**Background**

Spraying contractors and farm co-operatives treat small, steep or wet fields that a tractor cannot enter, mostly with knapsack sprayers. They need a battery-powered, four-rotor crop-spraying drone that one person can bring in a pickup, fill at the field's edge and fly all day. Dealers sell and repair it, so crashed parts must come off with hand tools.

**Goals**

- Carry 10 L (10 kg) of liquid. Spray at least 1.3 L/min over a 3 m swath from 2 m above the crop.
- Empty a full tank on one charge and land with a fifth of the charge left.
- Give a total thrust of at least twice the take-off weight, for gusts.
- Fold without tools into a space 1.3 m wide, 1.0 m long and 0.5 m high.
- Let one person lift out the full tank without tools. The tank must not go in the wrong way round. The empty craft is carried by one handle.

**Constraints**

- 1,000 craft a year, at a middling price: buyers compare it with other drones, and also with hired labour.
- Take-off mass of 28 kg at most.
- It takes the battery that buyers already own: 44.4 V, 16 Ah, 4.4 kg, 163 × 90 mm in plan and 222 mm tall without its strap. A thumb latch on each short side hooks under an edge.
- The filler takes a DIN 61 canister cap.
- It survives a landing at 1 m/s with a full tank.
- A nozzle that strikes a stalk must not break.
- It works in rain, dust and spray mist, and is rinsed daily. Liquid spilt at the filler must not reach the electrics.

The designer's answer:

**Lift and charge**

I start with the battery, because it is given. Keeping a fifth back leaves 12.8 Ah. Four fan nozzles of 0.38 L/min spray 1.52 L/min, so a full tank lasts 6.6 minutes.

At the 28 kg limit the craft weighs 275 N. Four 724 mm rotors sweep 1.65 m². The ideal hover power is 275 × √(275 / (2 × 1.2 × 1.65)) = 2.3 kW. If 62% of the battery's power becomes lift, an estimate still to be tested, that is 83 A, and spraying out the tank takes at most 9.1 Ah, since the craft grows lighter. Rotors of 560 mm would draw about 108 A, 30% more, and eat into the charge for flying out, turning and home. I take 724 mm. With the shafts 1,010 mm apart, neighbouring discs clear each other by 286 mm.

My mass budget is 14.4 kg without liquid. Adding up the assemblies gives about 15.4 kg, so I expect 25.4 kg at take-off, or 62 N a rotor. Full thrust is 150 N a rotor.

The motors drive the propellers directly. At 100 rpm/V a motor gives 0.095 N m per ampere, so its 60 A peak gives 5.7 N m. Hover needs about 2.3 N m, against 3.3 N m that it can hold. A gearbox would add wear and a seal for no gain. The rotor runs on two 6901 bearings with centres 19 mm apart. Four motors can draw 240 A together, so the main leads are a 6 AWG pair, and the battery socket is rated for 300 A peaks.

**Arms that fold and carry their own pipes**

Each arm carries a motor, its controller and a nozzle, with the leads and hose inside. The longest lever is at the rear: 519 mm from the rotor to the outer face of the root clamp. That gives 150 N × 519 mm = 78 N m. A 30 mm tube with a 1 mm wall has a section modulus of 639 mm³, so the stress is 122 MPa. The 6061-T6 yields at about 276 MPa. Inside the clamps, 4.1 mm holes in its upper and lower walls can triple the stress locally, so yield and fatigue there are still to be worked out. A 25 mm tube would see 179 MPa, and its 23 mm bore would be too small for the slack that folding draws out of the leads.

The fold lies 372 mm from a rear rotor, so it carries 56 N m. A hook and lever on one side of the 39 mm joint would bear 56 / 0.039 = 1.4 kN alone, and a stalk could flip it open. I use a coaxial sleeve instead. It screws over the joint on an M42 × 2 thread, and its 45° seat draws two flat faces together. It takes about six turns by hand. The fold pin then serves mainly for folding.

All four arms lie at one height. If both arms of a side swung to their 142° stops, the rear boom would run into the front motor. They stow with the front arms at 128° and the rear ones at 92°. The rear motors then set a width of about 1.14 m, and the skids a length of about 0.85 m.

**A tank through the middle**

A tank standing wholly on the frame is the simple choice. Over the same 645 cm² plan, 11.5 L needs 178 mm of height. It would reach 495 mm above the ground before any handle or cap, and so break the 0.5 m limit. I let the lower part hang through the frame instead. The handle then tops out at 451 mm, and the liquid stays near the rotors' centre as it drains. The battery stands upright at the tail. The pump, electronics and canopy ahead offset only part of its weight, so the rear rotors carry somewhat more than the front ones.

The tank rests on four rubber pads. A spring plunger on each side enters a pocket in it, so the tank's handle can carry the whole craft. The rear corners of its hanging part are cut more deeply than the front ones, so it goes in one way only. A sheet bulkhead with a foam seal closes the canopy's rear, and spills fall through two notches in the belly plate behind the power board. The pump's head lies below one of them and the flow meter's back edge below the other; both need a drip shield, which isn't in the model yet.

**Frame, skids and nozzles**

Plates of 3 mm phenolic laminate lie above and below the arm roots, 40 mm apart, with two aluminium channels joining front to rear. Laminate is cheap and does not conduct beside the power leads. A rear arm at full thrust puts 150 × 545 / 43 = 1.9 kN into each plate. Dowels locate the roots on the lower plates; on the upper ones, six M3 screws a root hold by friction alone. At about 1.6 kN each and a friction of 0.15 they hold only 1.4 kN, so the upper plates need dowels too, then a load test.

The skids are 20 × 1.2 mm aluminium tube with foam on the runners. A full landing at 1 m/s brings 0.5 × 25.4 × 1² = 13 J. The bending stress from that has yet to be calculated. A harder landing will bend them, and I accept that because a skid unclamps with a hex key and a small spanner.

Each nozzle hangs under its motor on a rod in a silicone boot, which lets the rod swing when it is struck. The tips stay 72 mm above the ground. The pump is a bought 12 V diaphragm unit of 3 L/min.

**What a thousand a year pays for**

Four arms a craft make 4,000 inner hinges and 4,000 motor housings a year. That pays for dies, so both are die-cast in A380, with draft, and their bores, threads, slits and joint faces are machined. The blades are moulded in glass-filled nylon, 4,000 of each hand. The tank is blow-moulded HDPE, because it is one closed, hollow piece. The canopy needs its own mould for only 1,000 shots a year, which makes it the least comfortable tool in the budget.

The lock sleeves, motor covers, nozzle boots and filler cap are moulded too. The rest needs no mould. Plates are routed, tubes sawn, covers lasered and bent, and motor parts turned. The root clamps are slices of one extruded profile. Motor kits, controllers, bearings, pump, nozzles, flight electronics and latches are bought.

**Building and mending it**

The lower plates, beams, pump and power board go together first. Each arm is built outward from its root, and its leads are drawn through while the frame is still open. The upper plates close it. Then come the battery cage, skids, motors, electronics, canopy, tank and battery, and then the blades. The battery plug goes in last of all, because with it in before the blades a motor could start under someone's hands. The manual has it stay out in service, too, whenever hands are on the blades.

In service, two bolts and a strap free a pair of blades. Four screws drop a controller with its lid, and four release the canopy. The clamps on the arm tubes are the delicate point. Their screws take only 0.6 N m, because more can dent a 1 mm wall, so a dealer needs a torque driver.

**Where it stands against the brief**

- Payload of 10 L: met; the tank's room is about 11.5 L.
- Flow: 1.52 L/min on the nozzles' rating, against 1.3, if the pump holds 2.76 bar there; its curve must be checked. Swath: to be tested. The fans reach past 3 m on paper, but the downwash will reshape them.
- One charge: met on estimate. At 72 A the tank takes 7.9 Ah, which leaves 4.9 Ah above the reserve. All day: a fresh pack for each tank, so packs and chargers must be counted.
- Thrust: met by calculation on a freshly charged pack, with 600 N against 249 N, or 2.4 times. Twice the weight needs about 4,010 rpm, or 40 V before losses, so a low pack is to be tested, as are the fold sleeves, the blade roots and, once dowelled, the upper plates at full thrust.
- Folded size: met, at about 1.14 × 0.85 × 0.45 m. The width is the price of arms at one height.
- Tank out without tools: met, by two plungers and one shut-off coupling. One-way fit: met. Carrying by the handle: to be tested.
- Take-off mass: met at about 25.4 kg, though a kilogram over my own budget.
- Battery: met in plan, with 1 mm of play all round; its latch height, drawn as 181 mm, must be measured. Filler cap: met, by a DIN 61 thread of 6 mm pitch.
- Landing, nozzle strikes, rain, dust, spray mist and rinsing: to be tested. Spills: not met until the pump and flow meter have their drip shields, then to be tested.
- Hand-tool repair: met for bolted parts. Bonded tubes are replaced together with their end fittings.
- Price: not costed.

Two risks stay open. Four rotors cannot lose one and stay up. The flight controller is therefore set to keep the craft inside a mapped area, at 7 m/s at most and no higher than 20 m above the area's lowest ground; a field that drops further is mapped in parts. A fall from 20 m takes 2.0 s and carries the craft 14 m on. The area is cleared of people, and so is a strip 30 m wide round it, which leaves 16 m for braking at the edge and for a push from the rotors still turning. Whether buyers can clear that strip has yet to be asked. There is also no stop button: the radio disarms the motors, and the battery plug isolates them. But that plug is reached between the rotors, so the flight controller is also set to stop the motors by itself when the radio link drops on the ground. Before release the limits must be tried in flight, and that stop without blades. Both stops run through the flight controller, so a cut-off independent of it, reached from outside the discs, must be added.

design.py (build123d, millimetres) builds the pieces and their assembly, and ends with product, the parts list, where each made piece names the folder of its shop programs. Its other words: bodies: what moves as one, the first standing still; joins: how the copies of a body hold; joints: a tree, each at 0 in the pose drawn; stops: copies that meet at the end of a range; cables: drawn only; order: each copy with the way it comes from, and how far; show: about six seconds of the product at work; carries: the load of its use; yearly: how many are made in a year; spec: the ratings, loads, sizes and flows of such a product; drives: what moves each axis; tools: tool points with their payload; balances: it walks, flies, swims or balances. Part 1 of 4:

FILE: design.py
"""Four-rotor 10 L crop-spraying drone. The nose points to -y; left and right are as seen from the nose."""

import functools
import math
from collections import namedtuple

from build123d import *


# ---------------------------------------------------------------- layout
ARM_Z = 290
MOTOR_XY = 505
FRONT_SWEEP, REAR_SWEEP = 40, 45  # arms against the x axis
FRONT_FOLD_AT, REAR_FOLD_AT = 300, 372  # rotor axis to fold pin
FRONT_ROOT_AT, REAR_ROOT_AT = 506, 545  # rotor axis to the middle of the root clamp
M3_CLEAR, M4_CLEAR, M5_CLEAR = 3.4, 4.5, 5.5
CLINCH_HOLE = 4.2

# ---------------------------------------------------------------- frame
PLATE_T, FRAME_GAP, PLATE_R = 3, 40, 4
FLOOR_Z, CEILING_Z = ARM_Z - FRAME_GAP / 2, ARM_Z + FRAME_GAP / 2  # the room between the plates
BELLY_Z, DECK_Z = FLOOR_Z - PLATE_T, CEILING_Z + PLATE_T
FRAME_X, TANK_BAY_X = 157, 87  # the plates' outline under canopy and tank
FRONT_EDGE = [(0, -103), (64, -103), (TANK_BAY_X, -80), (TANK_BAY_X, -45), (138, -18), (FRAME_X, -18), (FRAME_X, -184), (136, -210), (136, -249), (104, -249), (84, -262), (30, -284), (0, -284)]
DRAIN_NOTCH = [(20, -103), (20, -148), (74, -148), (74, -110), (TANK_BAY_X, -97)]  # in the belly plate: spills fall through it and the hoses come up
CAGE_X, CAGE_BACK, CAGE_CORNER = 100, 258, 12
CAGE_TAIL = [(CAGE_X, CAGE_BACK - CAGE_CORNER), (CAGE_X - CAGE_CORNER, CAGE_BACK), (0, CAGE_BACK)]
REAR_WING = [(0, 103), (50, 103), (TANK_BAY_X, 66), (TANK_BAY_X, 58), (126, 58), (FRAME_X, 74), (FRAME_X, 125), (136, 146)]  # its wide corner lets the tank in one way only
WING_TOP, WING_LOW = [(136, 168), (114, 168), (CAGE_X, 192)], [(136, 194), (CAGE_X, 194)]
WELL_Y, WELL_L, WELL_W = -172, 128, 34  # hand hole over the motor plugs
BEAM_W, BEAM_WEB, BEAM_FLANGE, BEAM_FROM, BEAM_TO = 10, 3, 6, -168, 110  # a channel, open inward
BEAM_X, BEAM_BOLT_X = FRAME_X - BEAM_W / 2, 151
BEAM_BOLTS_FRONT, BEAM_BOLTS_REAR, BEAM_DOWEL_FRONT, BEAM_DOWEL_REAR = (-158, -112, -28), (81, 103), -70, 92
DOWEL_D, DOWEL_L, DOWEL_PROUD, DOWEL_PLAY = 4, 8, 2.2, 0.02  # pressed into beams and root clamps, they locate the plates and take their shear
CLAMP_GAP = 0.6
ROOT_L, ROOT_W, ROOT_BOLT_PITCH, ROOT_BOLT_Y = 52, 48, 21, 20
ROOT_RING_D, ROOT_FOOT, ROOT_WEB, ROOT_WEB_ANGLE, ROOT_DOWELS = 35, (8, 7), 4, 42, (-16, 6)  # one extrusion, with the stub bonded and pinned in it
ROOT_ROWS = [k * ROOT_BOLT_PITCH for k in (-1, 0, 1)]
LEG_CLAMP_X, LEG_CLAMP_L, LEG_CLAMP_W, LEG_CLAMP_H = 116, 30, 34, 28
LEG_BOLT_X, LEG_BOLT_Y, LEG_STUD_L = 10, 13, 45  # the stud's tail stands out under each rear clamp
PILLAR_W, PILLAR_THREAD = 10, 9
HANGERS = [(68, 141), (95, 239)]  # pillars that the battery cage hangs from
SIDE_PILLAR, BRIDGE_POST = (95, 204), (24, 118)  # the posts keep the plates from bowing between the rear arms
HANGER_UPPER, HANGER_LOWER = 60, 75
RING_Z = BELLY_Z - HANGER_UPPER - PLATE_T
TRAY_Z = RING_Z - HANGER_LOWER - PLATE_T
CAGE_FRONT, CAGE_NIB = 134, 5  # the nib stands in the middle of the rear edge
SHROUD_T, SHROUD_R, SHROUD_H, SHROUD_FRONT = 1.5, 2, 62, 199
SHROUD_NOTCH = (52, 42, 9)  # half width at top and bottom, depth
SHROUD_WINDOW = (221.5, 284, 20, 36)  # y, z and size
SOCKET_Z, SOCKET_HOLES, LAMP_X, LAMP_HOLES = 292, 36, -66, 28
# a trough each side of the tank guides it, guards the leads and carries a latch
TROUGH_X, TROUGH_W, TROUGH_WALLS, TROUGH_T, TROUGH_FROM, TROUGH_TO = 86, 30, (38, 20), 1.5, -72, 72
TROUGH_SCREWS = [(101, -60), (101, 65)]

# ---------------------------------------------------------------- skids
SKID_D, SKID_WALL, SKID_R = 20, 1.2, 45
FOAM_D, FOAM_L, FOAM_AT = 42, 185, (103, 667)  # along the runner, from the toe
LEG_Z, LEG_FRONT_Y, LEG_REAR_Y = BELLY_Z - LEG_CLAMP_H / 2, -230, 174
LEG_END_X, FRONT_KNEE_X, REAR_KNEE_X = 98, 177, 194
TOE, HEEL = (266, -497), (298, 484)  # where the legs' lines meet the runner's

# ---------------------------------------------------------------- arms and fold joints (x along the arm, 0 at the fold pin)
TUBE_D, TUBE_WALL = 30, 1
FOLD_ANGLE, PIN_Y, PIN_D, PIN_L, PIN_PLAY, PIN_PRESS = 142, 14, 4, 20, 0.1, 0.02
PIN_GRIP = 0.02  # the coiled fold pin, 4.3 when free, is squeezed in the tongue and harder in the fork
BEVEL_INNER = 20
BEVEL_OUTER = 180 - FOLD_ANGLE - BEVEL_INNER
KNUCKLE_R, KNUCKLE_ROOT, RECESS_R, TONGUE_W, TONGUE_PLAY = 4.5, 2.1, 6.5, 10, 0.1
FORK_W = TONGUE_W + 2 * TONGUE_PLAY
BARREL_D, BARREL_L, HINGE_BORE, CAST_END_WALL = 39, 20, 27, 5
CABLE_BORE, CABLE_Y, CABLE_FLARE = 20, -2.5, 1  # the way through the fold lies far from the pin, so that leads and hose bend gently
THREAD_D, THREAD_PITCH, THREAD_FROM, THREAD_TO = 42, 2, -35, -21.5  # M42 x 2, pitch
STUB_SOCKET_D, STUB_SOCKET_FROM, STUB_SEAT, THREAD_RELIEF = 35, -66, -19, 8
ARM_SOCKET_D, ARM_SOCKET_TO, ARM_SEAT, NOSE_CONE, NOSE_ANGLE = 34, 58, 9, 1.3, 30
CLAMP_BORE, BOND_BORE = TUBE_D + 0.05, TUBE_D + 0.3  # for precision-drawn tube, 30 h9: the cast sockets hardly bend before they grip
CLOCK_D, CLOCK_L, CLOCK_HOLE, CLOCK_PAD_D = 4, 6, 4.1, 10  # a screw's tip in a hole of the tube sets each clamp square
CLOCK_Z, HINGE_CLOCK_X, HOUSING_CLOCK_X = TUBE_D / 2 - TUBE_WALL + CLOCK_L, -49, -85
BOOM_KEY_D, BOOM_KEY_L, BOOM_KEY_X, BOOM_NOTCH_L = 3, 5, 12, 6  # a pin in the outer hinge half, in a notch of the boom
LUG_W, LUG_H, LUG_SCREW_Z, LUG_SEAT, SLIT_W = 14, 25, 19, 5.5, 2.5  # the screws lie close to the tube, so that they draw the socket shut without folding its lugs
HINGE_LUG_SCREWS, HINGE_SLIT_TO, HINGE_LUG_R = (-60, -49), -36, 8  # the slit runs well past the lug, whose root is rounded
SLEEVE_D, SLEEVE_FROM, SLEEVE_TO, SLEEVE_NOSE_D = 48.5, -34, 30, 39
SLEEVE_FLUTES, FLUTE_D, FLUTE_DEPTH, SLEEVE_PLAY, NOSE_PLAY, SLEEVE_TRAVEL = 16, 5, 1, 0.2, 0.6, 64
DRAG_RING_BORE, DRAG_RING_CORD, DRAG_RING_AT, DRAG_GROOVE_W = 36.5, 1.5, 17, 2  # a greased O-ring, squeezed 0.15, keeps the sleeve from shaking loose
HOSE_HOLE_AT, HOSE_HOLE_L, HOSE_HOLE_W, EDGING = -123, 22, 8, 1  # from the rotor axis; the boom's slot is wider by its grommet

# ---------------------------------------------------------------- drive unit (0 on the rotor axis, level with the arm's)
HOUSING_EDGE = [(54, 0), (47, 27), (-57, 33)]
HOUSING_H, HOUSING_WALL, HOUSING_DECK, HOUSING_R, CAST_DRAFT = 21, 2, 3, 5, 2
MOTOR_SOCKET_D, MOTOR_SOCKET_FROM, MOTOR_SEAT = 35, -104, -61
COLLAR_D, COLLAR_FROM, COLLAR_TO = 40, -66, -55
HOUSING_LUG, HOUSING_LUG_SCREWS, HOUSING_SLIT_TO, HOUSING_LUG_R = (-100, -78), (-94.5, -83.5), -72, 3.5  # the lug's root is rounded
LEAD_HOLE_D, LEAD_HOLE_Z, PHASE_HOLE_D, PHASE_HOLE = 12, -9, 15, (-32.5, 18.5)  # each passes the plugs of its leads
LID_T, LID_SCREWS, LID_THREAD, BOSS_D = 2, [(42.5, 22), (-51.5, 27.5)], 8, 7
CARRIER_D, CARRIER_T, CARRIER_PILOT, PILOT_L, CARRIER_PCD = 56, 5, 30, 2, 44
BEARING_BORE, BEARING_D, BEARING_W, BEARING_Z = 12, 24, 6, (-1, 18)  # 6901
BEARING_SEAT_D, BEARING_FLOAT_D, JOURNAL_D = BEARING_D - 0.015, BEARING_D + 0.02, BEARING_BORE - 0.02  # the lower outer ring is pressed in, the upper one floats; the inner ones are clamped
WAVE_H, WAVE_T, WAVE_BORE, WAVE_PRESS = 1.6, 0.3, 20, 0.2  # the wave washer under the floating ring, as fitted
CARRIER_BORE, STATOR_BORE, STATOR_SHOULDER_D, STATOR_SEAT_Z = 21, 30, 35, 9
STATOR_D, STATOR_Z, STATOR_T, STATOR_SLOTS, KEY_Y, KEY_D = 97, 10, 10, 36, 21, 3
MOTOR_D, YOKE_WALL, YOKE_Z, YOKE_H, MAGNETS = 106, 1.5, 5, 22, 42
BELL_T, BELL_LIP, BELL_SPIGOT, BELL_BOSS_D, BELL_WINDOWS, BELL_WINDOW_D, BELL_WINDOW_R = 2.5, 1, 5, 40, 6, 22, 34
BELL_Z = YOKE_Z + YOKE_H + BELL_LIP
HUB_Z, HUB_T, HUB_D, HUB_W, HUB_PCD = 39, 6, 45, 20, 30
COVER_T, VENT_H, VANES, VANE_T, VANE_L = 1.8, 4, 24, 1.6, 7
SHAFT_HEAD_D, SHAFT_HEAD_T, POST_D, SHAFT_THREAD = 16, 2, 8, 11
SPACER_D, RETAINER_T = 15, 1.2
PIVOT_R, BUSH_D, WASHER_T, ROOT_BOSS_D, ROOT_BOSS_H = 41, 12, 0.5, 21, 14
BUSH_PLAY, BUSH_FLANGE_D, BUSH_FLANGE_T, BUSH_THREAD = 0.2, 14, 1.2, 11  # pressed up through the hub
DAMPER_T, DAMPER_SQUEEZE = 1.5, 0.3  # a rubber washer that sets the blade's friction
BLADE_Z = HUB_Z + HUB_T + WASHER_T
DAMPER_Z = BLADE_Z + ROOT_BOSS_H + WASHER_T
STRAP_Z, STRAP_T, STRAP_W, STRAP_SLOT = DAMPER_Z + DAMPER_T - DAMPER_SQUEEZE, 2.5, 18, (20, 22, 7)
# 28.5 x 12 inch propeller: span from the pivot, leading and trailing edge across, their heights, thickness
BLADE_ROWS = [(3, 9.2, -9.2, 7, 7, 13), (10, 11, -11, 7.8, 6.2, 12), (18, 14.5, -14.5, 9.6, 3.8, 9.8), (30, 19, -23, 11.5, 0, 7.2), (50, 22, -32, 12.5, -4.5, 5.3), (70, 22.5, -37.5, 13, -6.5, 4.6),
              (95, 21.5, -35, 13.5, -3.5, 4.3), (140, 18.5, -29.5, 14.5, 2, 4), (195, 16, -23.5, 15.5, 7.2, 3.4), (260, 14, -17.5, 16.5, 11, 2.6), (321, 12, -12, 17.5, 14.2, 1.8)]
BLADE_EDGE, BLADE_CAMBER, SHANK_L = 0.9, 0.06, 40  # over the shank the boss flows through an oval into the aerofoil
SHANK_FLUTE_W, SHANK_FLUTES = 2.6, [((9.5, 5.4, 9), (60, 19, 10.5)), ((11, 0, 9.5), (60, 10, 8.2)), ((9.5, -5.4, 8), (54, -4, 4.8))]  # they core the shank out from below: where their roofs begin and run out
FULL_THRUST = 150  # newtons a rotor at 4400 rpm; it hovers fully laden on 61 at 2800
BLADE_LEAD, BLADE_LAG = 140, 110  # how far a blade swings each way

# ---------------------------------------------------------------- nozzles
LID_Z = -HOUSING_H - LID_T
BOOT_D, BOOT_L, BOOT_FLANGE, BOOT_SCREW_X, BOOT_PLATE_T, BOOT_SQUEEZE, BOOT_SPACER_D = 20, 52, (42, 26, 5), 16, 1.5, 1, 5
BOOT_PLATE_Z = LID_Z - BOOT_FLANGE[2] + BOOT_SQUEEZE - BOOT_PLATE_T
ROD_D, ROD_WALL, ROD_Z, ROD_L = 14, 1, -50, 104
ROD_SLOT_Z, ROD_SLOT_L = -90, 22
ROD_GROOVE_D, ROD_GROOVE_W, ROD_GROOVE_AT, BOOT_GRIP = 13, 3, -6.5, 0.25  # a bead in the boot sits in this groove
NOTCH_W, NOTCH_L, FAN_TURN = 3, 3, 42.5  # notches key the rod to boot and nozzle, so that every fan stands 2.5 degrees off square to the track
NOZZLE_Z = ROD_Z - ROD_L
COUPLING_AT, COUPLING_SLOPE, COUPLING_L = (-54, 0, -58), 32, 36

# ---------------------------------------------------------------- canopy
CANOPY_T, CANOPY_X, CANOPY_LEAN = 2.2, 161.3, 2  # half width at the arms' height
CANOPY_PULL = 30  # it leaves its mould forward and so many degrees upward
NOSE_Z, NOSE_Y, NOSE_CORNER, CHEEK_ANGLE, NOSE_RAKE = 319, -353, (100, -326), 37, 23
# roof: y, crown, then across and height of ridge, gutter, shoulder and eave
ROOF_ROWS = [(-364, 304, (104, 272), (108, 269), (162, 236), (176, 216)), (-326, 349, (100, 319), (104, 316), (160, 279), (174, 257)), (-281, 379, (96, 359), (102, 352), (157, 317), (172, 291)),
             (-215, 398, (89, 380), (98, 370), (149, 338), (168, 304)), (-145, 405, (81, 388), (93, 376), (143, 344), (166, 307)), (-55, 409, (73, 396), (88, 382), (137, 350), (166, 308))]
TAIL_X, TAIL_Y, TAIL_ANGLE = 82, -150, 49
CANOPY_TAIL = [(0, TAIL_Y), (TAIL_X, TAIL_Y), (180, TAIL_Y + (180 - TAIL_X) * math.tan(math.radians(TAIL_ANGLE)))]  # rear edge, seen from above
CANOPY_CHIN = [(0, 213), (72, 216), (95, 208), (117, 213), (180, 274)]  # lower edge, seen from the nose
ARM_NOTCH = [(-244, 190), (-244, 308), (-190, 308), (-134, 279), (-40, 279), (-40, 190)]
CANOPY_SCREWS, SCREW_SEAT_D, SCREW_SEAT_X = (-136, -86), 7, CANOPY_X - 0.3
RIB_W, RIB_L, RIB_DRAFT = 9, 110, 1
WINDOW_RIM = [(22, -10), (70, -10), (79, -55), (39, -88)]  # on the cheek, from its upper inner corner
WINDOW_FLOOR = [(29, -17), (63, -17), (70, -50), (43, -73)]
WINDOW_DEPTH, INSERT_T = 4, 1
# a wall closes the canopy's rear and keeps what is spilt at the filler from the electrics
BULKHEAD_T, BULKHEAD_R, BULKHEAD_FOOT, BULKHEAD_SCREW = 1, 1, 17, (44, -142)
BULKHEAD_TOP = [(0, 86), (30, 84), (60, 77), (81, 66), (85, 66), (97, 58), (170, 31), (194, 6)]  # along the wall from its middle, and above the deck
TRIM_W, TRIM_GRIP, TRIM_SQUEEZE = 5, 4, 0.9

# ---------------------------------------------------------------- tank
TANK_T, TANK_R, WELL_R, TANK_BLEND, PAD_T = 2, 7, 10, 2, 4
TANK_Z = DECK_Z + PAD_T
TANK_PLAN = [(0, -145), (80, -143), (137, -77), (120, 74), (76, 130), (0, 133)]
TANK_FLANK = [(137, -77, 344), (120, 74, 350), (66, 100, 408)]  # three points of the sloping side
TANK_RIDGE = [(-160, 399), (-38, 404), (-2, 376), (34, 376), (100, 419), (150, 380)]  # top line, with the dip under the handle
TANK_CROWN_R, TANK_RIDGE_R = 300, 28
WELL_X = 84
WELL_PLAN = [(0, -101), (62, -99), (WELL_X, -77), (WELL_X, 63), (48, 99), (0, 101)]  # the part that hangs through the frame
OUTLET_Y, OUTLET_D, OUTLET_Z, OUTLET_HOLE, SUMP_Z, SUMP_SLOPE = -55, 38, 70, 28, 73, 4
# a boss is spin-welded over the sump's seam; elbow and strainer screw into it from outside, on a flat seal
OUTLET_THREAD, OUTLET_PITCH, OUTLET_FLANGE_T, OUTLET_BOSS_L, STRAINER_D, STRAINER_H, SEAL_D, SEAL_T, SEAL_SQUEEZE = 20, 1.5, 2.5, 8, 16, 30, 28, 2, 0.4
NECK_Y, NECK_D, NECK_TOP = -105, 56, 425
NECK_PITCH, NECK_TURNS, RIDGE_Z, RIDGE_H, RIDGE_ROOT, RIDGE_CREST, RIDGE_PLAY, RIDGE_HOLLOW = 6, 1.5, 413.8, 2.3, 3.4, 1.4, 0.4, 0.5  # canister thread DIN 61
HANDLE_W, HANDLE_TOP_W, HANDLE_H, HANDLE_EDGE_R, HANDLE_R = 46, 30, 25, 5, 55
HANDLE_LINE = [(-76, 385), (58, 450), (116, 390)]
CAP_D, CAP_H, CAP_T, CAP_THREAD_L, CAP_RELIEF_TO, GASKET_T, GASKET_SQUEEZE = 67, 20, 2.4, 10, 16, 2, 0.3
VENT_D, VENT_HEAD_D, VENT_HEAD_T = 3, 4.6, 0.8
CAP_BORE = NECK_D + 2 * (RIDGE_H + RIDGE_PLAY)
GASKET_SEAT_D, GASKET_D, GASKET_BORE = NECK_D + 0.2, NECK_D + 0.8, 46
CAP_Z = NECK_TOP + GASKET_T - GASKET_SQUEEZE + CAP_T - CAP_H
# an index plunger each side shoots into a pocket of the tank, under its handle
LATCH_Y, LATCH_DROP, LATCH_PIN_D, LATCH_TIP_X, LATCH_STROKE, LATCH_L, LATCH_SCREW_X, LATCH_HOLES = 15, 8, 8, 77, 10, 26, 101, 28
LATCH_Z = FLOOR_Z - LATCH_DROP
POCKET_L, POCKET_H, POCKET_X, POCKET_RISE, POCKET_R, POCKET_DRAFT = 26, 10, 75.5, 0.6, 1.5, 3
PADS, PAD_SIZE, PAD_R = [(62, -120), (103, 69)], (26, 16), 3

# ---------------------------------------------------------------- battery, electrics and pump (under the covers
BATTERY_SIZE, BATTERY_Y, BAY_PLAY, LATCH_HOOK = (163, 90, 222), 195, 1, 1.5
BAY_LEAD, BATTERY_FOOT = 1.5, (3, 10)  # lead-ins on the bay's plates and on the pack's foot
BATTERY_Z = TRAY_Z + PLATE_T
BOARD_SIZE, BOARD_T, BOARD_Y, BOARD_HOLES, BOARD_POST = (112, 64), 2, -207, [(16, -26), (50, 2)], 8
BOARD_Z, BOARD_R = FLOOR_Z + BOARD_POST, 3
BATTERY_VOLTS, MOTOR_AMPS = 44.4, 60  # a motor's peak
MOTOR_PLUGS, PLUG_Y, PLUG_PITCH = (44, 23), 23, 7.2  # XT60PW sockets on the board: front arm, rear arm
INPUT_PADS, INPUT_HOLE, PLUG_HOLE, AUX_PADS, AUX_PITCH = (6.5, 14), 5.6, 2.7, (30, -26), 5
SHELF_POSTS, SHELF_H, ANTENNA_X, ANTENNA_Y = [(50, -197), (50, -237)], 40, 24, -258  # the compasses stand high and ahead, away from the main current
SHELF_EDGE = [(0, -190), (57, -190), (57, -258), (38, -282), (0, -282)]
CONTROLLER_Y, MODULE_X, MODULE_Y, RECEIVER_Y = -222, 72, -228, -268
DECK_LEAD_HOLE = (-36, -256)
PUMP_X, PUMP_Z, PUMP_FRONT, PUMP_D, PUMP_L, PUMP_FOOT = 58, 186, -236, 47, 108, 27
PUMP_SCREWS, PUMP_PORT_Y = [(-16, -216), (16, -216), (-16, -192), (16, -192)], -146
BRACKET_T, BRACKET_R, BRACKET_W, BRACKET_Y, BRACKET_L, BRACKET_FLANGE = 1.5, 1.5, 46, -204, 46, 15
BRACKET_SCREWS = [(a * 14, b * (BRACKET_L / 2 + 9)) for b in (-1, 1) for a in (-1, 1)]
METER_AT, METER_HOLES = (-24, -157, 238), 30  # its screws lie under the hand hole
MANIFOLD_Y, MANIFOLD_HOLES, MANIFOLD_INLET, HOSE_Z = -118, 22, 14, 254  # it hangs under the frame, away from the plugs
REGULATOR_AT, REGULATOR_HOLES = (-74, -228), 58
BELLY_LEAD_HOLE = (-18, -254)
CHANNEL_X, MAIN_D, MAIN_Z, MAIN_PITCH, MAIN_FRONT_Y, CROSSING_Y = 93, 8, 304, 8.4, -119, 129  # where the leads run; plus and minus lie side by side, right of the tank
CLIPS = [(-98.5, 183, -47), (98.5, 183, 47), (0, CROSSING_Y, 0)]  # on the main leads: x, y, heading
TWIN_CLIPS = [(42, MAIN_FRONT_Y - MAIN_PITCH / 2, 0), (CHANNEL_X + MAIN_PITCH / 2, -60, 90), (CHANNEL_X + MAIN_PITCH / 2, 66, 90)]
SLACK_R, SLACK_PITCH, LOOM_D, LOOM_Y = 7.5, 60, 13, -5.5

Arm = namedtuple("Arm", "name sx sy heading fold_at root_at hand propeller")
# hand 1: folds counter-clockwise and carries a clockwise propeller; propeller: how it is turned as it stands
ARMS = [Arm("front left", -1, -1, 180 + FRONT_SWEEP, FRONT_FOLD_AT, FRONT_ROOT_AT, -1, 89.5), Arm("front right", 1, -1, -FRONT_SWEEP, FRONT_FOLD_AT, FRONT_ROOT_AT, 1, 88),
        Arm("rear left", -1, 1, 180 - REAR_SWEEP, REAR_FOLD_AT, REAR_ROOT_AT, 1, 98), Arm("rear right", 1, 1, REAR_SWEEP, REAR_FOLD_AT, REAR_ROOT_AT, -1, 80)]
FRONT, REAR, SIDES = ARMS[:2], ARMS[2:], (-1, 1)


def tan(degrees):
    return math.tan(math.radians(degrees))


def polar(r, degrees):
    return r * math.cos(math.radians(degrees)), r * math.sin(math.radians(degrees))


def both(points):
    """Each point of the right side and its twin on the left."""
    return [(s * x, y) for x, y in points for s in SIDES]


def whole(half):
    """A symmetric outline from its right half, without the points that only split a straight edge."""
    ring = [*half, *((-x, y) for x, y in reversed(half) if x)]
    return [p for a, p, b in zip(ring[-1:] + ring, ring, ring[1:] + ring) if p[0] or not a[1] == p[1] == b[1]]


def circle_of(count, d, start=45):
    return [polar(d / 2, start + 360 * k / count) for k in range(count)]


def drive_place(arm):
    return Pos(arm.sx * MOTOR_XY, arm.sy * MOTOR_XY, ARM_Z) * Rot(0, 0, arm.heading)


def fold_place(arm):
    return drive_place(arm) * Pos(-arm.fold_at, 0, 0) * Rot(90 - 90 * arm.hand, 0, 0)


def root_place(arm):
    return drive_place(arm) * Pos(-arm.root_at, 0, 0)


def rotor_place(arm):
    return drive_place(arm) * Rot(0, 0, arm.propeller)


def pivot_places(arm):
    return [rotor_place(arm) * Rot(0, 0, turn) * Pos(PIVOT_R, 0, 0) for turn in (0, 180)]


def nozzle_place(arm):
    """The valve's knob points inboard."""
    return drive_place(arm) * Pos(0, 0, NOZZLE_Z) * Rot(0, 0, -arm.sx * arm.sy * FAN_TURN)


def facing(x, y, z, out):
    return Location(Plane((x, y, z), z_dir=out))


def spot(place, x=0, y=0, z=0):
    return (place * Pos(x, y, z)).position


def way(place, x, y, z):
    return spot(place, x, y, z) - place.position


ROOT_BOLTS = [(x, s * ROOT_BOLT_Y) for x in ROOT_ROWS for s in SIDES]
ROOT_PINS = [(x, 0) for x in ROOT_DOWELS]


def root_holes(arms, points=ROOT_BOLTS):
    return [(p.X, p.Y) for arm in arms for p in (spot(root_place(arm), x, y) for x, y in points)]


def leg_holes(y, row):
    return both([(LEG_CLAMP_X + s * LEG_BOLT_X, y + row * LEG_BOLT_Y) for s in SIDES])


def beam_holes(ys):
    return both([(BEAM_BOLT_X, y) for y in ys])


SPACER_HOLES = leg_holes(LEG_FRONT_Y, -1) + leg_holes(LEG_REAR_Y, -1)
SADDLE_HOLES, STUD_HOLES = leg_holes(LEG_FRONT_Y, 1) + leg_holes(LEG_REAR_Y, 1)[:2], leg_holes(LEG_REAR_Y, 1)[2:]
PILLAR_HOLES = both([*HANGERS, SIDE_PILLAR])
BOARD_POSTS = [(x, BOARD_Y + y) for x, y in both(BOARD_HOLES)]
BRACKET_HOLES = [(PUMP_X + x, BRACKET_Y + y) for x, y in BRACKET_SCREWS]
UNIT_HOLES = [(METER_AT[0] + s * METER_HOLES / 2, METER_AT[1]) for s in SIDES] + [(s * MANIFOLD_HOLES / 2, MANIFOLD_Y) for s in SIDES]
REGULATOR_SCREWS = [(REGULATOR_AT[0], REGULATOR_AT[1] + s * REGULATOR_HOLES / 2) for s in SIDES]


# ================================================================ shared features
def outline(points, radius=0, inset=0):
    """A closed outline with its corners rounded, drawn in by inset."""
    if sum(a[0] * b[1] - a[1] * b[0] for a, b in zip(points, points[1:] + points)) < 0:
        points = points[::-1]
    with BuildSketch() as sketch:
        Polygon(*points, align=None)
        if inset:
            offset(amount=-inset, kind=Kind.INTERSECTION)
        if radius:
            fillet(sketch.vertices(), radius)
    return sketch.sketch


def turned(profile, axis=Axis.Z):
    """A solid of revolution from (radius, station) points."""
    plane, points = (Plane.XZ, profile) if axis == Axis.Z else (Plane.XY, [(s, r) for r, s in profile])
    with BuildPart() as part:
        revolve(plane * outline(points), axis)
    return part.part


def pin(d, start, end):
    """A cylinder between two points."""
    run = Vector(end) - Vector(start)
    return Solid.make_cylinder(d / 2, run.length, Plane(start, z_dir=run))


def block(x0, x1, y0, y1, z0, z1):
    return Solid.make_box(x1 - x0, y1 - y0, z1 - z0, Plane((x0, y0, z0)))


def tapped(d, pitch, mouth, inward, depth):
    """A blind tapped hole: the thread at its major diameter, then the tap drill's end and point."""
    core, end = (d - pitch) / 2, depth + 3 * pitch
    return Plane(mouth, z_dir=inward).location * turned([(0, 0), (d / 2, 0), (d / 2, depth), (core, depth), (core, end), (0, end + core / tan(70))])


def ring(outer, inner, height):
    with BuildPart() as part:
        with BuildSketch():
            Circle(outer / 2)
            Circle(inner / 2, mode=Mode.SUBTRACT)
        extrude(amount=height)
    return part.part


def plate(edge, holes, windows=(), bay=False):
    with BuildPart() as part:
        with BuildSketch():
            add(outline(edge, PLATE_R))
            for d, points in holes.items():
                with Locations(*points):
                    Circle(d / 2, mode=Mode.SUBTRACT)
            for x, y, length, width in [*windows, *[BAY] * bay]:
                with Locations((x, y)):
                    RectangleRounded(length, width, PLATE_R, mode=Mode.SUBTRACT)
        extrude(amount=PLATE_T)
        if bay:
            chamfer(max(part.faces().sort_by(Axis.Z)[-1].inner_wires(), key=lambda wire: wire.length).edges(), BAY_LEAD)
    return part.part


# ================================================================ frame
DOWEL_HOLE = DOWEL_D + DOWEL_PLAY
BAY = (0, BATTERY_Y, BATTERY_SIZE[0] + 2 * BAY_PLAY, BATTERY_SIZE[1] + 2 * BAY_PLAY)
CAGE_EDGE = whole([(0, CAGE_FRONT), (CAGE_X - 2 * CAGE_CORNER, CAGE_FRONT), (CAGE_X - CAGE_CORNER / 2, CAGE_FRONT + 1.5 * CAGE_CORNER), (CAGE_X, CAGE_BACK - 3 * CAGE_CORNER), *CAGE_TAIL[:-1], (CAGE_NIB, CAGE_BACK), (0, CAGE_BACK + CAGE_NIB)])


def make_deck_plate():
    screws = root_holes(FRONT) + leg_holes(LEG_FRONT_Y, -1) + both(SHELF_POSTS) + both([BULKHEAD_SCREW])
    holes = {M3_CLEAR: screws, M4_CLEAR: beam_holes(BEAM_BOLTS_FRONT), DOWEL_HOLE: beam_holes([BEAM_DOWEL_FRONT]), LEAD_HOLE_D: [DECK_LEAD_HOLE]}
    return plate(whole(FRONT_EDGE), holes, [(0, WELL_Y, WELL_L, WELL_W)])


def make_belly_plate():
    screws = root_holes(FRONT) + leg_holes(LEG_FRONT_Y, -1) + leg_holes(LEG_FRONT_Y, 1) + BOARD_POSTS + BRACKET_HOLES + UNIT_HOLES + REGULATOR_SCREWS + both(TROUGH_SCREWS[:1])
    holes = {M3_CLEAR: screws, M4_CLEAR: beam_holes(BEAM_BOLTS_FRONT), DOWEL_HOLE: beam_holes([BEAM_DOWEL_FRONT]) + root_holes(FRONT, ROOT_PINS), LEAD_HOLE_D: [BELLY_LEAD_HOLE]}
    return plate(whole([FRONT_EDGE[0], *DRAIN_NOTCH, *FRONT_EDGE[3:]]), holes)


def rear_plate(wing, screws, dowels):
    holes = {M3_CLEAR: root_holes(REAR) + both([BRIDGE_POST]) + screws, M4_CLEAR: PILLAR_HOLES + beam_holes(BEAM_BOLTS_REAR), DOWEL_HOLE: beam_holes([BEAM_DOWEL_REAR]) + dowels}
    return plate(whole([*REAR_WING, *wing, *CAGE_TAIL]), holes, bay=True)


def make_rear_top_plate():
    return rear_plate(WING_TOP, leg_holes(LEG_REAR_Y, -1), [])


def make_rear_bottom_plate():
    return rear_plate(WING_LOW, leg_holes(LEG_REAR_Y, -1) + leg_holes(LEG_REAR_Y, 1) + both(TROUGH_SCREWS[1:]), root_holes(REAR, ROOT_PINS))


def make_cage_ring():
    return plate(CAGE_EDGE, {M4_CLEAR: both(HANGERS)}, bay=True)


def make_cage_tray():
    return plate(CAGE_EDGE, {M4_CLEAR: both(HANGERS)}, [(s * 36, BATTERY_Y, 56, 58) for s in SIDES])  # drain windows


def make_antenna_shelf():
    return plate(whole(SHELF_EDGE), {M3_CLEAR: both(SHELF_POSTS)}, [(0, -214, 76, 28)])


BEAM_HOLE_X, BEAM_DOWELS = BEAM_BOLT_X - BEAM_X, (BEAM_DOWEL_FRONT, BEAM_DOWEL_REAR)


def beam_section():
    with BuildSketch() as section:
        Rectangle(BEAM_W, FRAME_GAP)
        with Locations((-BEAM_WEB, 0)):
            Rectangle(BEAM_W, FRAME_GAP - 2 * BEAM_FLANGE, mode=Mode.SUBTRACT)
        fillet(section.vertices(), 0.5)
    return section.sketch


def make_side_beam():
    """The right one; turned over, it is the left."""
    with BuildPart() as part:
        extrude(Plane.XZ.offset(-BEAM_TO) * beam_section(), amount=BEAM_TO - BEAM_FROM)
        for d, ys in ((4, BEAM_BOLTS_FRONT + BEAM_BOLTS_REAR), (DOWEL_D - PIN_PRESS, BEAM_DOWELS)):
            with Locations(*((BEAM_HOLE_X, y, FRAME_GAP / 2) for y in ys)):
                Hole(d / 2)
        for y in CANOPY_SCREWS:
            add(pin(3, (0, y, 0), (BEAM_W, y, 0)), mode=Mode.SUBTRACT)
    return part.part


def root_section(bore):
    """A ring on four feet, with a rib below for the dowels."""
    width, height = ROOT_FOOT
    with BuildSketch() as section:
        Circle(ROOT_RING_D / 2)
        for s in SIDES:
            Rectangle(ROOT_W, ROOT_WEB, rotation=s * ROOT_WEB_ANGLE)
        with GridLocations(ROOT_W - width, FRAME_GAP - height, 2, 2):
            Rectangle(width, height)
        Rectangle(2 * DOWEL_D, FRAME_GAP / 2, align=(Align.CENTER, Align.MAX))
        fillet(section.vertices(), 0.5)
        Circle(bore / 2, mode=Mode.SUBTRACT)
    return section.sketch


def make_root_clamp():
    with BuildPart() as part:
        extrude(Plane.YZ * root_section(BOND_BORE), amount=ROOT_L / 2, both=True)
        add(turned([(0, ROOT_L / 2), (BOND_BORE / 2 + 0.5, ROOT_L / 2), (BOND_BORE / 2, ROOT_L / 2 - 0.5), (0, ROOT_L / 2 - 0.5)], Axis.X), mode=Mode.SUBTRACT)
        with Locations(*ROOT_BOLTS):
            Hole(1.5)
        for x in ROOT_DOWELS:
            add(pin(DOWEL_D - PIN_PRESS, (x, 0, 0), (x, 0, -FRAME_GAP)), mode=Mode.SUBTRACT)
    return part.part


LEG_BOLTS = [(a * LEG_BOLT_X, b * LEG_BOLT_Y) for a in SIDES for b in SIDES]


def leg_section():
    """Half of a leg clamp, as extruded."""
    with BuildSketch() as section:
        with Locations((0, (LEG_CLAMP_H + CLAMP_GAP) / 4)):
            RectangleRounded(LEG_CLAMP_W, (LEG_CLAMP_H - CLAMP_GAP) / 2, 0.8)
        Circle(SKID_D / 2, mode=Mode.SUBTRACT)
    return section.sketch


def leg_clamp_half(hole_d):
    with BuildPart() as part:
        extrude(Plane.YZ * leg_section(), amount=LEG_CLAMP_L / 2, both=True)
        with Locations(*LEG_BOLTS):
            Hole(hole_d / 2)
    return part.part


def make_leg_saddle():
    """Tapped through: the frame's screws go in from above, the cap's from below."""
    return leg_clamp_half(3)


def make_leg_cap():
    return leg_clamp_half(M3_CLEAR)


def make_pillar():
    with BuildPart() as part:
        Box(PILLAR_W, PILLAR_W, FRAME_GAP)
        for s in SIDES:
            add(tapped(4, 0.7, (0, 0, s * FRAME_GAP / 2), (0, 0, -s), PILLAR_THREAD), mode=Mode.SUBTRACT)
        add(pin(3, (-PILLAR_W, 0, 0), (PILLAR_W, 0, 0)), mode=Mode.SUBTRACT)
    return part.part


def rounded_line(points, radius):
    with BuildLine() as line:
        FilletPolyline(*points, radius=radius)
    return line.wire()


def strip_section(line, thickness, radius):
    """The section of a bent sheet, from its middle line."""
    middle = rounded_line(line, radius + thickness / 2)
    left, right = (middle.offset_2d(thickness / 2, side=side, closed=False) for side in (Side.LEFT, Side.RIGHT))
    ends = [min((right @ 0, right @ 1), key=lambda q: (q - p).length) for p in (left @ 0, left @ 1)]
    return Face(Wire([*left.edges(), *right.edges(), *(Edge.make_line(p, q) for p, q in zip((left @ 0, left @ 1), ends))]))


SHROUD_X, SHROUD_Y, SHROUD_CORNER = CAGE_X + SHROUD_T / 2, CAGE_BACK + 0.2 + SHROUD_T / 2, CAGE_CORNER - 1
SHROUD_LINE = [(SHROUD_X, SHROUD_FRONT), (SHROUD_X, SHROUD_Y - SHROUD_CORNER), (SHROUD_X - SHROUD_CORNER, SHROUD_Y)]
SHROUD_LINE += [(-x, y) for x, y in reversed(SHROUD_LINE)]
SHROUD_BACK = SHROUD_Y + SHROUD_T / 2
SHROUD_NUTS = [s * SOCKET_HOLES / 2 for s in SIDES] + [LAMP_X + s * LAMP_HOLES / 2 for s in SIDES]
SHROUD_SCREWS = (SIDE_PILLAR[1], HANGERS[1][1])


def make_shroud():
    top, bottom, depth = SHROUD_NOTCH
    with BuildPart() as part:
        extrude(Pos(0, 0, DECK_Z) * strip_section(SHROUD_LINE, SHROUD_T, SHROUD_R), amount=SHROUD_H, dir=(0, 0, -1))
        extrude(Plane.XZ.offset(-SHROUD_Y) * outline([(-top, DECK_Z), (-bottom, DECK_Z - depth), (bottom, DECK_Z - depth), (top, DECK_Z)]), amount=SHROUD_T, both=True, mode=Mode.SUBTRACT)
        with BuildSketch(Plane.YZ):
            with Locations(SHROUD_WINDOW[:2]):
                RectangleRounded(*SHROUD_WINDOW[2:], PLATE_R)
            with Locations(*((y, ARM_Z) for y in SHROUD_SCREWS)):
                Circle(M3_CLEAR / 2)
        extrude(amount=2 * CAGE_X, both=True, mode=Mode.SUBTRACT)
        for x in SHROUD_NUTS:
            add(pin(CLINCH_HOLE, (x, CAGE_BACK, SOCKET_Z), (x, SHROUD_BACK, SOCKET_Z)), mode=Mode.SUBTRACT)
    return part.part


BRACKET_H = BELLY_Z - PUMP_Z - PUMP_FOOT
BRACKET_LINE = [(-BRACKET_L / 2 - BRACKET_FLANGE, BRACKET_H - BRACKET_T / 2), (-BRACKET_L / 2, BRACKET_H - BRACKET_T / 2), (-BRACKET_L / 2, BRACKET_T / 2)]
BRACKET_LINE += [(-y, z) for y, z in reversed(BRACKET_LINE)]


def make_pump_bracket():
    with BuildPart() as part:
        extrude(Plane.YZ * strip_section(BRACKET_LINE, BRACKET_T, BRACKET_R), amount=BRACKET_W / 2, both=True)
        with Locations(*((x, y - BRACKET_Y) for x, y in PUMP_SCREWS)):
            Hole(M3_CLEAR / 2)
        with Locations(*BRACKET_SCREWS):
            Hole(CLINCH_HOLE / 2)
    return part.part


TROUGH_MIDDLE = TROUGH_X + TROUGH_W / 2
TROUGH_LINE = [(s * (TROUGH_W - TROUGH_T) / 2, z) for s, z in ((-1, TROUGH_WALLS[0]), (-1, TROUGH_T / 2), (1, TROUGH_T / 2), (1, TROUGH_WALLS[1]))]
LATCH_SCREWS = [(LATCH_SCREW_X, LATCH_Y + s * LATCH_HOLES / 2) for s in SIDES]


def cable_trough(side):
    """Its tall wall faces the tank."""
    with BuildPart() as part:
        extrude(Plane.XZ.offset(-TROUGH_TO) * strip_section([(side * x, z) for x, z in TROUGH_LINE], TROUGH_T, TROUGH_T), amount=TROUGH_TO - TROUGH_FROM, dir=(0, -1, 0))
        with Locations(*((side * (x - TROUGH_MIDDLE), y) for x, y in TROUGH_SCREWS + LATCH_SCREWS)):
            Hole(CLINCH_HOLE / 2)
    return part.part


def make_left_trough():
    return cable_trough(-1)


def make_right_trough():
    return cable_trough(1)


# ================================================================ skids
def skid_line(side):
    points = [(LEG_END_X, LEG_FRONT_Y, LEG_Z), (FRONT_KNEE_X, LEG_FRONT_Y, LEG_Z), (*TOE, FOAM_D / 2), (*HEEL, FOAM_D / 2), (REAR_KNEE_X, LEG_REAR_Y, LEG_Z), (LEG_END_X, LEG_REAR_Y, LEG_Z)]
    return [Vector(side * x, y, z) for x, y, z in points]


def rounded_corners(points, radius):
    """For each corner of a line: where its arc begins, its middle, where it ends, and the headings in and out."""
    for a, p, b in zip(points, points[1:], points[2:]):
        into, out = (p - a).normalized(), (b - p).normalized()
        half = into.get_angle(out) / 2
        reach = radius * tan(half)
        middle = p + (out - into).normalized() * (math.hypot(radius, reach) - radius) if half > 0.01 else p
        yield p - into * reach, middle, p + out * reach, into, out


def skid(side):
    points = skid_line(side)
    with BuildPart() as part:
        with BuildLine() as path:
            last = points[0]
            for start, middle, end, _, _ in rounded_corners(points, SKID_R):
                Line(last, start)
                ThreePointArc(start, middle, end)
                last = end
            Line(last, points[-1])
        with BuildSketch(Plane(points[0], z_dir=(side, 0, 0))):
            Circle(SKID_D / 2)
            Circle(SKID_D / 2 - SKID_WALL, mode=Mode.SUBTRACT)
        sweep(path=path.wire())
    return part.part


def make_left_skid():
    return skid(-1)


def make_right_skid():
    return skid(1)


def make_skid_foam():
    return ring(FOAM_D, SKID_D, FOAM_L)


# ================================================================ arms and fold joints
def stub_length(arm):
    return arm.root_at + ROOT_L / 2 - arm.fold_at + STUB_SEAT


def boom_length(arm):
    return arm.fold_at - ARM_SEAT + MOTOR_SEAT


def arm_tube(length):
    with BuildPart() as part:
        with BuildSketch(Plane.YZ):
            Circle(TUBE_D / 2)
            Circle(TUBE_D / 2 - TUBE_WALL, mode=Mode.SUBTRACT)
        extrude(amount=-length)
    return part.part


def stub_holes(arm):
    """Along the stub, and in which wall: for the root's dowels and, for either hand, the hinge's screw."""
    return [*((ROOT_L / 2 - stub_length(arm) + x, -1) for x in ROOT_DOWELS), *((HINGE_CLOCK_X - STUB_SEAT, s) for s in SIDES)]


def stub(arm):
    with BuildPart() as part:
        add(arm_tube(stub_length(arm)))
        for x, s in stub_holes(arm):
            add(pin(CLOCK_HOLE, (x, 0, 0), (x, 0, s * TUBE_D)), mode=Mode.SUBTRACT)
    return part.part


BOOM_SLOT, BOOM_NOTCH_W = (HOSE_HOLE_L + 2 * EDGING, HOSE_HOLE_W + 2 * EDGING), BOOM_KEY_D + PIN_PLAY


def boom(arm):
    with BuildPart() as part:
        add(arm_tube(boom_length(arm)))
        with BuildSketch():
            with Locations((HOSE_HOLE_AT - MOTOR_SEAT, 0)):
                SlotOverall(*BOOM_SLOT)
        extrude(amount=-TUBE_D, mode=Mode.SUBTRACT)
        with BuildSketch():
            with Locations((-boom_length(arm), 0)):
                SlotOverall(2 * BOOM_NOTCH_L, BOOM_NOTCH_W)
        extrude(amount=TUBE_D, both=True, mode=Mode.SUBTRACT)
        add(pin(CLOCK_HOLE, (HOUSING_CLOCK_X - MOTOR_SEAT, 0, 0), (HOUSING_CLOCK_X - MOTOR_SEAT, 0, TUBE_D)), mode=Mode.SUBTRACT)
    return part.part


def make_front_stub():
    return stub(FRONT[0])


def make_rear_stub():
    return stub(REAR[0])


def make_front_boom():
    return boom(FRONT[0])


def make_rear_boom():
    return boom(REAR[0])


def hinge_waste(side, bevel, root_radius=0):
    """Seen along the pin, what is cut off the hinge half on that side of it: round its knuckle, given a root radius, or else with a recess for the other half's."""
    far = BARREL_D
    with BuildSketch() as waste:
        add(outline([(0, -far), (0, PIN_Y), (side * far, PIN_Y + far * tan(bevel)), (side * far, far), (-side * far, far), (-side * far, -far)]))
        with Locations((0, PIN_Y)):
            Circle(KNUCKLE_R if root_radius else RECESS_R, mode=Mode.SUBTRACT if root_radius else Mode.ADD)
        if root_radius:
            fillet(waste.vertices().sort_by_distance((0, PIN_Y, 0)).filter_by(lambda v: abs(v.Y - PIN_Y) > 0.01)[:2], root_radius)
    return waste.sketch


def hinge_cuts(side, bevel, knuckle_width):
    with BuildPart() as part:
        extrude(hinge_waste(side, bevel, KNUCKLE_ROOT), amount=knuckle_width / 2, both=True)
        for s in SIDES:
            extrude(Pos(0, 0, s * knuckle_width / 2) * hinge_waste(side, bevel), amount=BARREL_D, dir=(0, 0, s))
    return part.part


def cable_way(side):
    """Through the end wall of the hinge half on that side, flared at the face."""
    r, mouth = CABLE_BORE / 2, CABLE_BORE / 2 + CABLE_FLARE + 0.5
    return Pos(0, CABLE_Y, 0) * turned([(0, side * ARM_SEAT), (r, side * ARM_SEAT), (r, side * CABLE_FLARE), (mouth, -side * 0.5), (mouth, -side * RECESS_R), (0, -side * RECESS_R)], Axis.X)


def clamp_screw_cuts(x, z):
    """A screw across a slit: counterbore and clearance in the near lug, thread in the far one."""
    return [pin(6.5, (x, LUG_SEAT, z), (x, TUBE_D, z)), pin(M3_CLEAR, (x, 0, z), (x, LUG_W, z)), pin(3, (x, -LUG_W, z), (x, 0, z))]


def slit(x0, x1, z):
    with BuildPart() as part:
        with BuildSketch():
            SlotCenterPoint(((x0 + x1) / 2 - SLIT_W, 0), (x1 - SLIT_W / 2, 0), SLIT_W)
        extrude(amount=z)
    return part.part


def stub_socket(relief):
    """The cast outside of the inner hinge half's socket, with its clamp lug and a rib for the clocking screw."""
    length = THREAD_FROM - STUB_SOCKET_FROM
    with BuildPart() as part:
        add(turned([(0, STUB_SOCKET_FROM), (STUB_SOCKET_D / 2, STUB_SOCKET_FROM), (STUB_SOCKET_D / 2 + length * tan(1), THREAD_FROM), (0, THREAD_FROM)], Axis.X))
        with BuildSketch(Plane.YZ.offset(STUB_SOCKET_FROM)):
            with Locations((0, LUG_H / 2)):
                RectangleRounded(LUG_W, LUG_H, 2.5)
            with Locations((0, -CLOCK_Z / 2)):
                RectangleRounded(CLOCK_PAD_D + 1, CLOCK_Z, 1.5)
        extrude(amount=length - relief, taper=-1)
        fillet(part.edges(Select.NEW).filter_by_position(Axis.Z, 0, LUG_H).sort_by(SortBy.LENGTH)[-2:], HINGE_LUG_R)
    return part.part


INNER_HINGE_INSIDE = [(CLAMP_BORE / 2 + 0.5, STUB_SOCKET_FROM), (CLAMP_BORE / 2, STUB_SOCKET_FROM + 0.5), (CLAMP_BORE / 2, STUB_SEAT), (HINGE_BORE / 2, STUB_SEAT), (HINGE_BORE / 2, -CAST_END_WALL)]


def make_inner_hinge():
    with BuildPart() as part:
        add(stub_socket(THREAD_RELIEF))
        add(turned([(0, THREAD_FROM), (THREAD_D / 2, THREAD_FROM), (THREAD_D / 2, THREAD_TO), (BARREL_D / 2, -BARREL_L), (BARREL_D / 2, KNUCKLE_R), (0, KNUCKLE_R)], Axis.X))
        add(hinge_cuts(-1, BEVEL_INNER, PIN_L), mode=Mode.SUBTRACT)
        add(block(-RECESS_R, 2 * KNUCKLE_R, 0, BARREL_D, -FORK_W / 2, FORK_W / 2), mode=Mode.SUBTRACT)
        add(turned([(0, STUB_SOCKET_FROM), *INNER_HINGE_INSIDE, (0, -CAST_END_WALL)], Axis.X), mode=Mode.SUBTRACT)
        add(cable_way(-1), mode=Mode.SUBTRACT)
        add([pin(d, (HINGE_CLOCK_X, 0, -z), (HINGE_CLOCK_X, 0, -LUG_H)) for d, z in ((CLOCK_D, 0), (CLOCK_PAD_D, CLOCK_Z))], mode=Mode.SUBTRACT)
        add(pin(PIN_D - PIN_PRESS, (0, PIN_Y, -BARREL_D), (0, PIN_Y, BARREL_D)), mode=Mode.SUBTRACT)
        add(slit(STUB_SOCKET_FROM, HINGE_SLIT_TO, 2 * LUG_H), mode=Mode.SUBTRACT)
        for x in HINGE_LUG_SCREWS:
            add(clamp_screw_cuts(x, LUG_SCREW_Z), mode=Mode.SUBTRACT)
    return part.part

def seat_cone(d):
    """Where the 45 degree seat between outer hinge half and sleeve has that diameter."""
    return d / 2, BARREL_L + (BARREL_D - d) / 2


OUTER_HINGE_OUTSIDE = [(BARREL_D / 2, -KNUCKLE_R), seat_cone(BARREL_D), seat_cone(ARM_SOCKET_D), (ARM_SOCKET_D / 2, ARM_SOCKET_TO - NOSE_CONE / tan(NOSE_ANGLE)), (ARM_SOCKET_D / 2 - NOSE_CONE, ARM_SOCKET_TO)]
OUTER_HINGE_INSIDE = [(BOND_BORE / 2 + 0.3, ARM_SOCKET_TO), (BOND_BORE / 2, ARM_SOCKET_TO - 0.3), (BOND_BORE / 2, ARM_SEAT)]


def make_outer_hinge():
    """The cone on its socket lifts the sleeve off the boom."""
    with BuildPart() as part:
        add(turned([(0, -KNUCKLE_R), *OUTER_HINGE_OUTSIDE, *OUTER_HINGE_INSIDE, (0, ARM_SEAT)], Axis.X))
        add(facing(DRAG_RING_AT - DRAG_GROOVE_W / 2, 0, 0, (1, 0, 0)) * ring(BARREL_D, DRAG_RING_BORE, DRAG_GROOVE_W), mode=Mode.SUBTRACT)
        add(hinge_cuts(1, BEVEL_OUTER, TONGUE_W), mode=Mode.SUBTRACT)
        add(cable_way(1), mode=Mode.SUBTRACT)
        add(pin(PIN_D, (0, PIN_Y, -BARREL_D), (0, PIN_Y, BARREL_D)), mode=Mode.SUBTRACT)
        add(pin(BOOM_KEY_D - PIN_PRESS, (BOOM_KEY_X, 0, 0), (BOOM_KEY_X, 0, BARREL_D)), mode=Mode.SUBTRACT)
    return part.part


SLEEVE_THREAD_TO = -BARREL_L + 2
SLEEVE_MINOR_R, SLEEVE_BORE, SLEEVE_THROAT = (THREAD_D - THREAD_PITCH) / 2, BARREL_D + SLEEVE_PLAY, ARM_SOCKET_D + NOSE_PLAY + 0.3
SLEEVE_TURNED = [(THREAD_D / 2 + 0.3, SLEEVE_FROM), (SLEEVE_MINOR_R, SLEEVE_FROM + 1.3), (SLEEVE_MINOR_R, SLEEVE_THREAD_TO + 1.5), (SLEEVE_BORE / 2, SLEEVE_THREAD_TO + 2.5), seat_cone(SLEEVE_BORE), seat_cone(SLEEVE_THROAT)]
SLEEVE_NOSE = ((ARM_SOCKET_D + NOSE_PLAY) / 2, SLEEVE_TO)


def sleeve_moulding(inside):
    grip_d = SLEEVE_D - 2 * (BARREL_L - SLEEVE_FROM) * tan(0.7)
    with BuildPart() as part:
        add(turned([(SLEEVE_NOSE_D / 2, SLEEVE_TO), (SLEEVE_NOSE_D / 2 + 0.6, SLEEVE_TO - 4), (grip_d / 2, BARREL_L), (SLEEVE_D / 2, SLEEVE_FROM), *inside, SLEEVE_NOSE], Axis.X))
        for k in range(SLEEVE_FLUTES):
            start, end = (Vector(x, *polar(d / 2 + FLUTE_D / 2 - FLUTE_DEPTH, 360 * k / SLEEVE_FLUTES)) for x, d in ((SLEEVE_FROM + 8, SLEEVE_D), (SLEEVE_TO, grip_d - 0.3)))
            add(pin(FLUTE_D, start, end), mode=Mode.SUBTRACT)
    return part.part


def make_lock_sleeve():
    """The cone in its nose centres the outer hinge half and draws it onto the inner one."""
    with BuildPart() as part:
        add(sleeve_moulding(SLEEVE_TURNED))
        add(pin(THREAD_D, (SLEEVE_FROM, 0, 0), (SLEEVE_THREAD_TO, 0, 0)), mode=Mode.SUBTRACT)
    return part.part


# ================================================================ drive unit
HOUSING_PLAN = [*HOUSING_EDGE, *((x, -y) for x, y in reversed(HOUSING_EDGE[1:]))]
LID_HOLES = [(x, s * y) for x, y in LID_SCREWS for s in SIDES]
CARRIER_SCREWS, HUB_SCREWS = circle_of(4, CARRIER_PCD), circle_of(4, HUB_PCD)


def housing_room():
    """The controller's room, open below, round the bosses for the lid."""
    with BuildPart() as part:
        extrude(Pos(0, 0, -HOUSING_H) * outline(HOUSING_PLAN, HOUSING_R - HOUSING_WALL, HOUSING_WALL + HOUSING_H * tan(CAST_DRAFT)), amount=HOUSING_H - HOUSING_DECK, taper=CAST_DRAFT)
        with Locations(*((x, y, -HOUSING_H) for x, y in LID_HOLES)):
            Cone(BOSS_D / 2, BOSS_D / 2 + HOUSING_H * tan(CAST_DRAFT), HOUSING_H, align=(Align.CENTER, Align.CENTER, Align.MIN), mode=Mode.SUBTRACT)
    return part.part


def housing_casting():
    """The motor housing before its bores are cut."""
    lug_from, lug_to = HOUSING_LUG
    with BuildPart() as part:
        add(turned([(0, MOTOR_SOCKET_FROM), (MOTOR_SOCKET_D / 2, MOTOR_SOCKET_FROM), (MOTOR_SOCKET_D / 2, COLLAR_FROM), (COLLAR_D / 2, COLLAR_FROM + 4), (COLLAR_D / 2, COLLAR_TO - 1.5), (0, COLLAR_TO)], Axis.X))
        extrude(outline(HOUSING_PLAN, HOUSING_R), amount=-HOUSING_H, taper=CAST_DRAFT)
        with BuildSketch(Plane.XY.offset(-LUG_H)):
            with Locations(((lug_from + lug_to) / 2, 0)):
                RectangleRounded(lug_to - lug_from, LUG_W, 2.5)
        extrude(amount=LUG_H / 2, taper=-CAST_DRAFT)
        fillet(part.edges(Select.NEW), HOUSING_LUG_R)
        with BuildSketch(Plane.XY.offset(CLOCK_Z)):
            with Locations((HOUSING_CLOCK_X, 0)):
                Circle(CLOCK_PAD_D / 2)
        extrude(amount=-CLOCK_Z / 2, taper=-10 * CAST_DRAFT)
        add(housing_room(), mode=Mode.SUBTRACT)
    return part.part


def make_motor_housing():
    with BuildPart() as part:
        add(housing_casting())
        add(turned([(0, MOTOR_SOCKET_FROM), (CLAMP_BORE / 2 + 0.5, MOTOR_SOCKET_FROM), (CLAMP_BORE / 2, MOTOR_SOCKET_FROM + 0.5), (CLAMP_BORE / 2, MOTOR_SEAT), (0, MOTOR_SEAT)], Axis.X), mode=Mode.SUBTRACT)
        add(pin(CLOCK_D, (HOUSING_CLOCK_X, 0, 0), (HOUSING_CLOCK_X, 0, CLOCK_Z)), mode=Mode.SUBTRACT)
        add(pin(LEAD_HOLE_D, (MOTOR_SEAT, 0, LEAD_HOLE_Z), (COLLAR_TO + 5, 0, LEAD_HOLE_Z)), mode=Mode.SUBTRACT)
        for d, points in ((CARRIER_PILOT, [(0, 0)]), (M4_CLEAR, CARRIER_SCREWS), (PHASE_HOLE_D, [PHASE_HOLE])):
            with Locations(*points):
                Hole(d / 2)
        for x, y in LID_HOLES:
            add(tapped(3, 0.5, (x, y, -HOUSING_H), (0, 0, 1), LID_THREAD), mode=Mode.SUBTRACT)
        add(slit(MOTOR_SOCKET_FROM, HOUSING_SLIT_TO, -2 * LUG_H), mode=Mode.SUBTRACT)
        for x in HOUSING_LUG_SCREWS:
            add(clamp_screw_cuts(x, -LUG_SCREW_Z), mode=Mode.SUBTRACT)
    return part.part


BOOT_SCREWS = [(s * BOOT_SCREW_X, 0) for s in SIDES]


def make_housing_lid():
    """Also the controller's heat sink."""
    with BuildPart() as part:
        extrude(outline(HOUSING_PLAN, HOUSING_R - 1, 1), amount=LID_T)
        with Locations(*LID_HOLES, *BOOT_SCREWS):
            Hole(M3_CLEAR / 2)
    return part.part


CARRIER_TOP = BEARING_Z[1] + BEARING_W
CARRIER_OUTSIDE = [(CARRIER_PILOT / 2 - 0.5, -PILOT_L), (CARRIER_PILOT / 2 - 0.025, -PILOT_L + 0.5), (CARRIER_PILOT / 2 - 0.025, 0), (CARRIER_D / 2, 0), (CARRIER_D / 2, CARRIER_T), (STATOR_SHOULDER_D / 2, CARRIER_T), (STATOR_SHOULDER_D / 2, STATOR_SEAT_Z),
                   (STATOR_BORE / 2 - 0.025, STATOR_SEAT_Z), (STATOR_BORE / 2 - 0.025, CARRIER_TOP - 0.5), (STATOR_BORE / 2 - 0.5, CARRIER_TOP)]
CARRIER_INSIDE = [(BEARING_D / 2 + 0.4, CARRIER_TOP), (BEARING_FLOAT_D / 2, CARRIER_TOP - 0.4), (BEARING_FLOAT_D / 2, BEARING_Z[1] - WAVE_H), (CARRIER_BORE / 2, BEARING_Z[1] - WAVE_H),
                  (CARRIER_BORE / 2, BEARING_Z[0] + BEARING_W), (BEARING_SEAT_D / 2, BEARING_Z[0] + BEARING_W), (BEARING_SEAT_D / 2, -PILOT_L + 0.4), (BEARING_D / 2 + 0.4, -PILOT_L)]
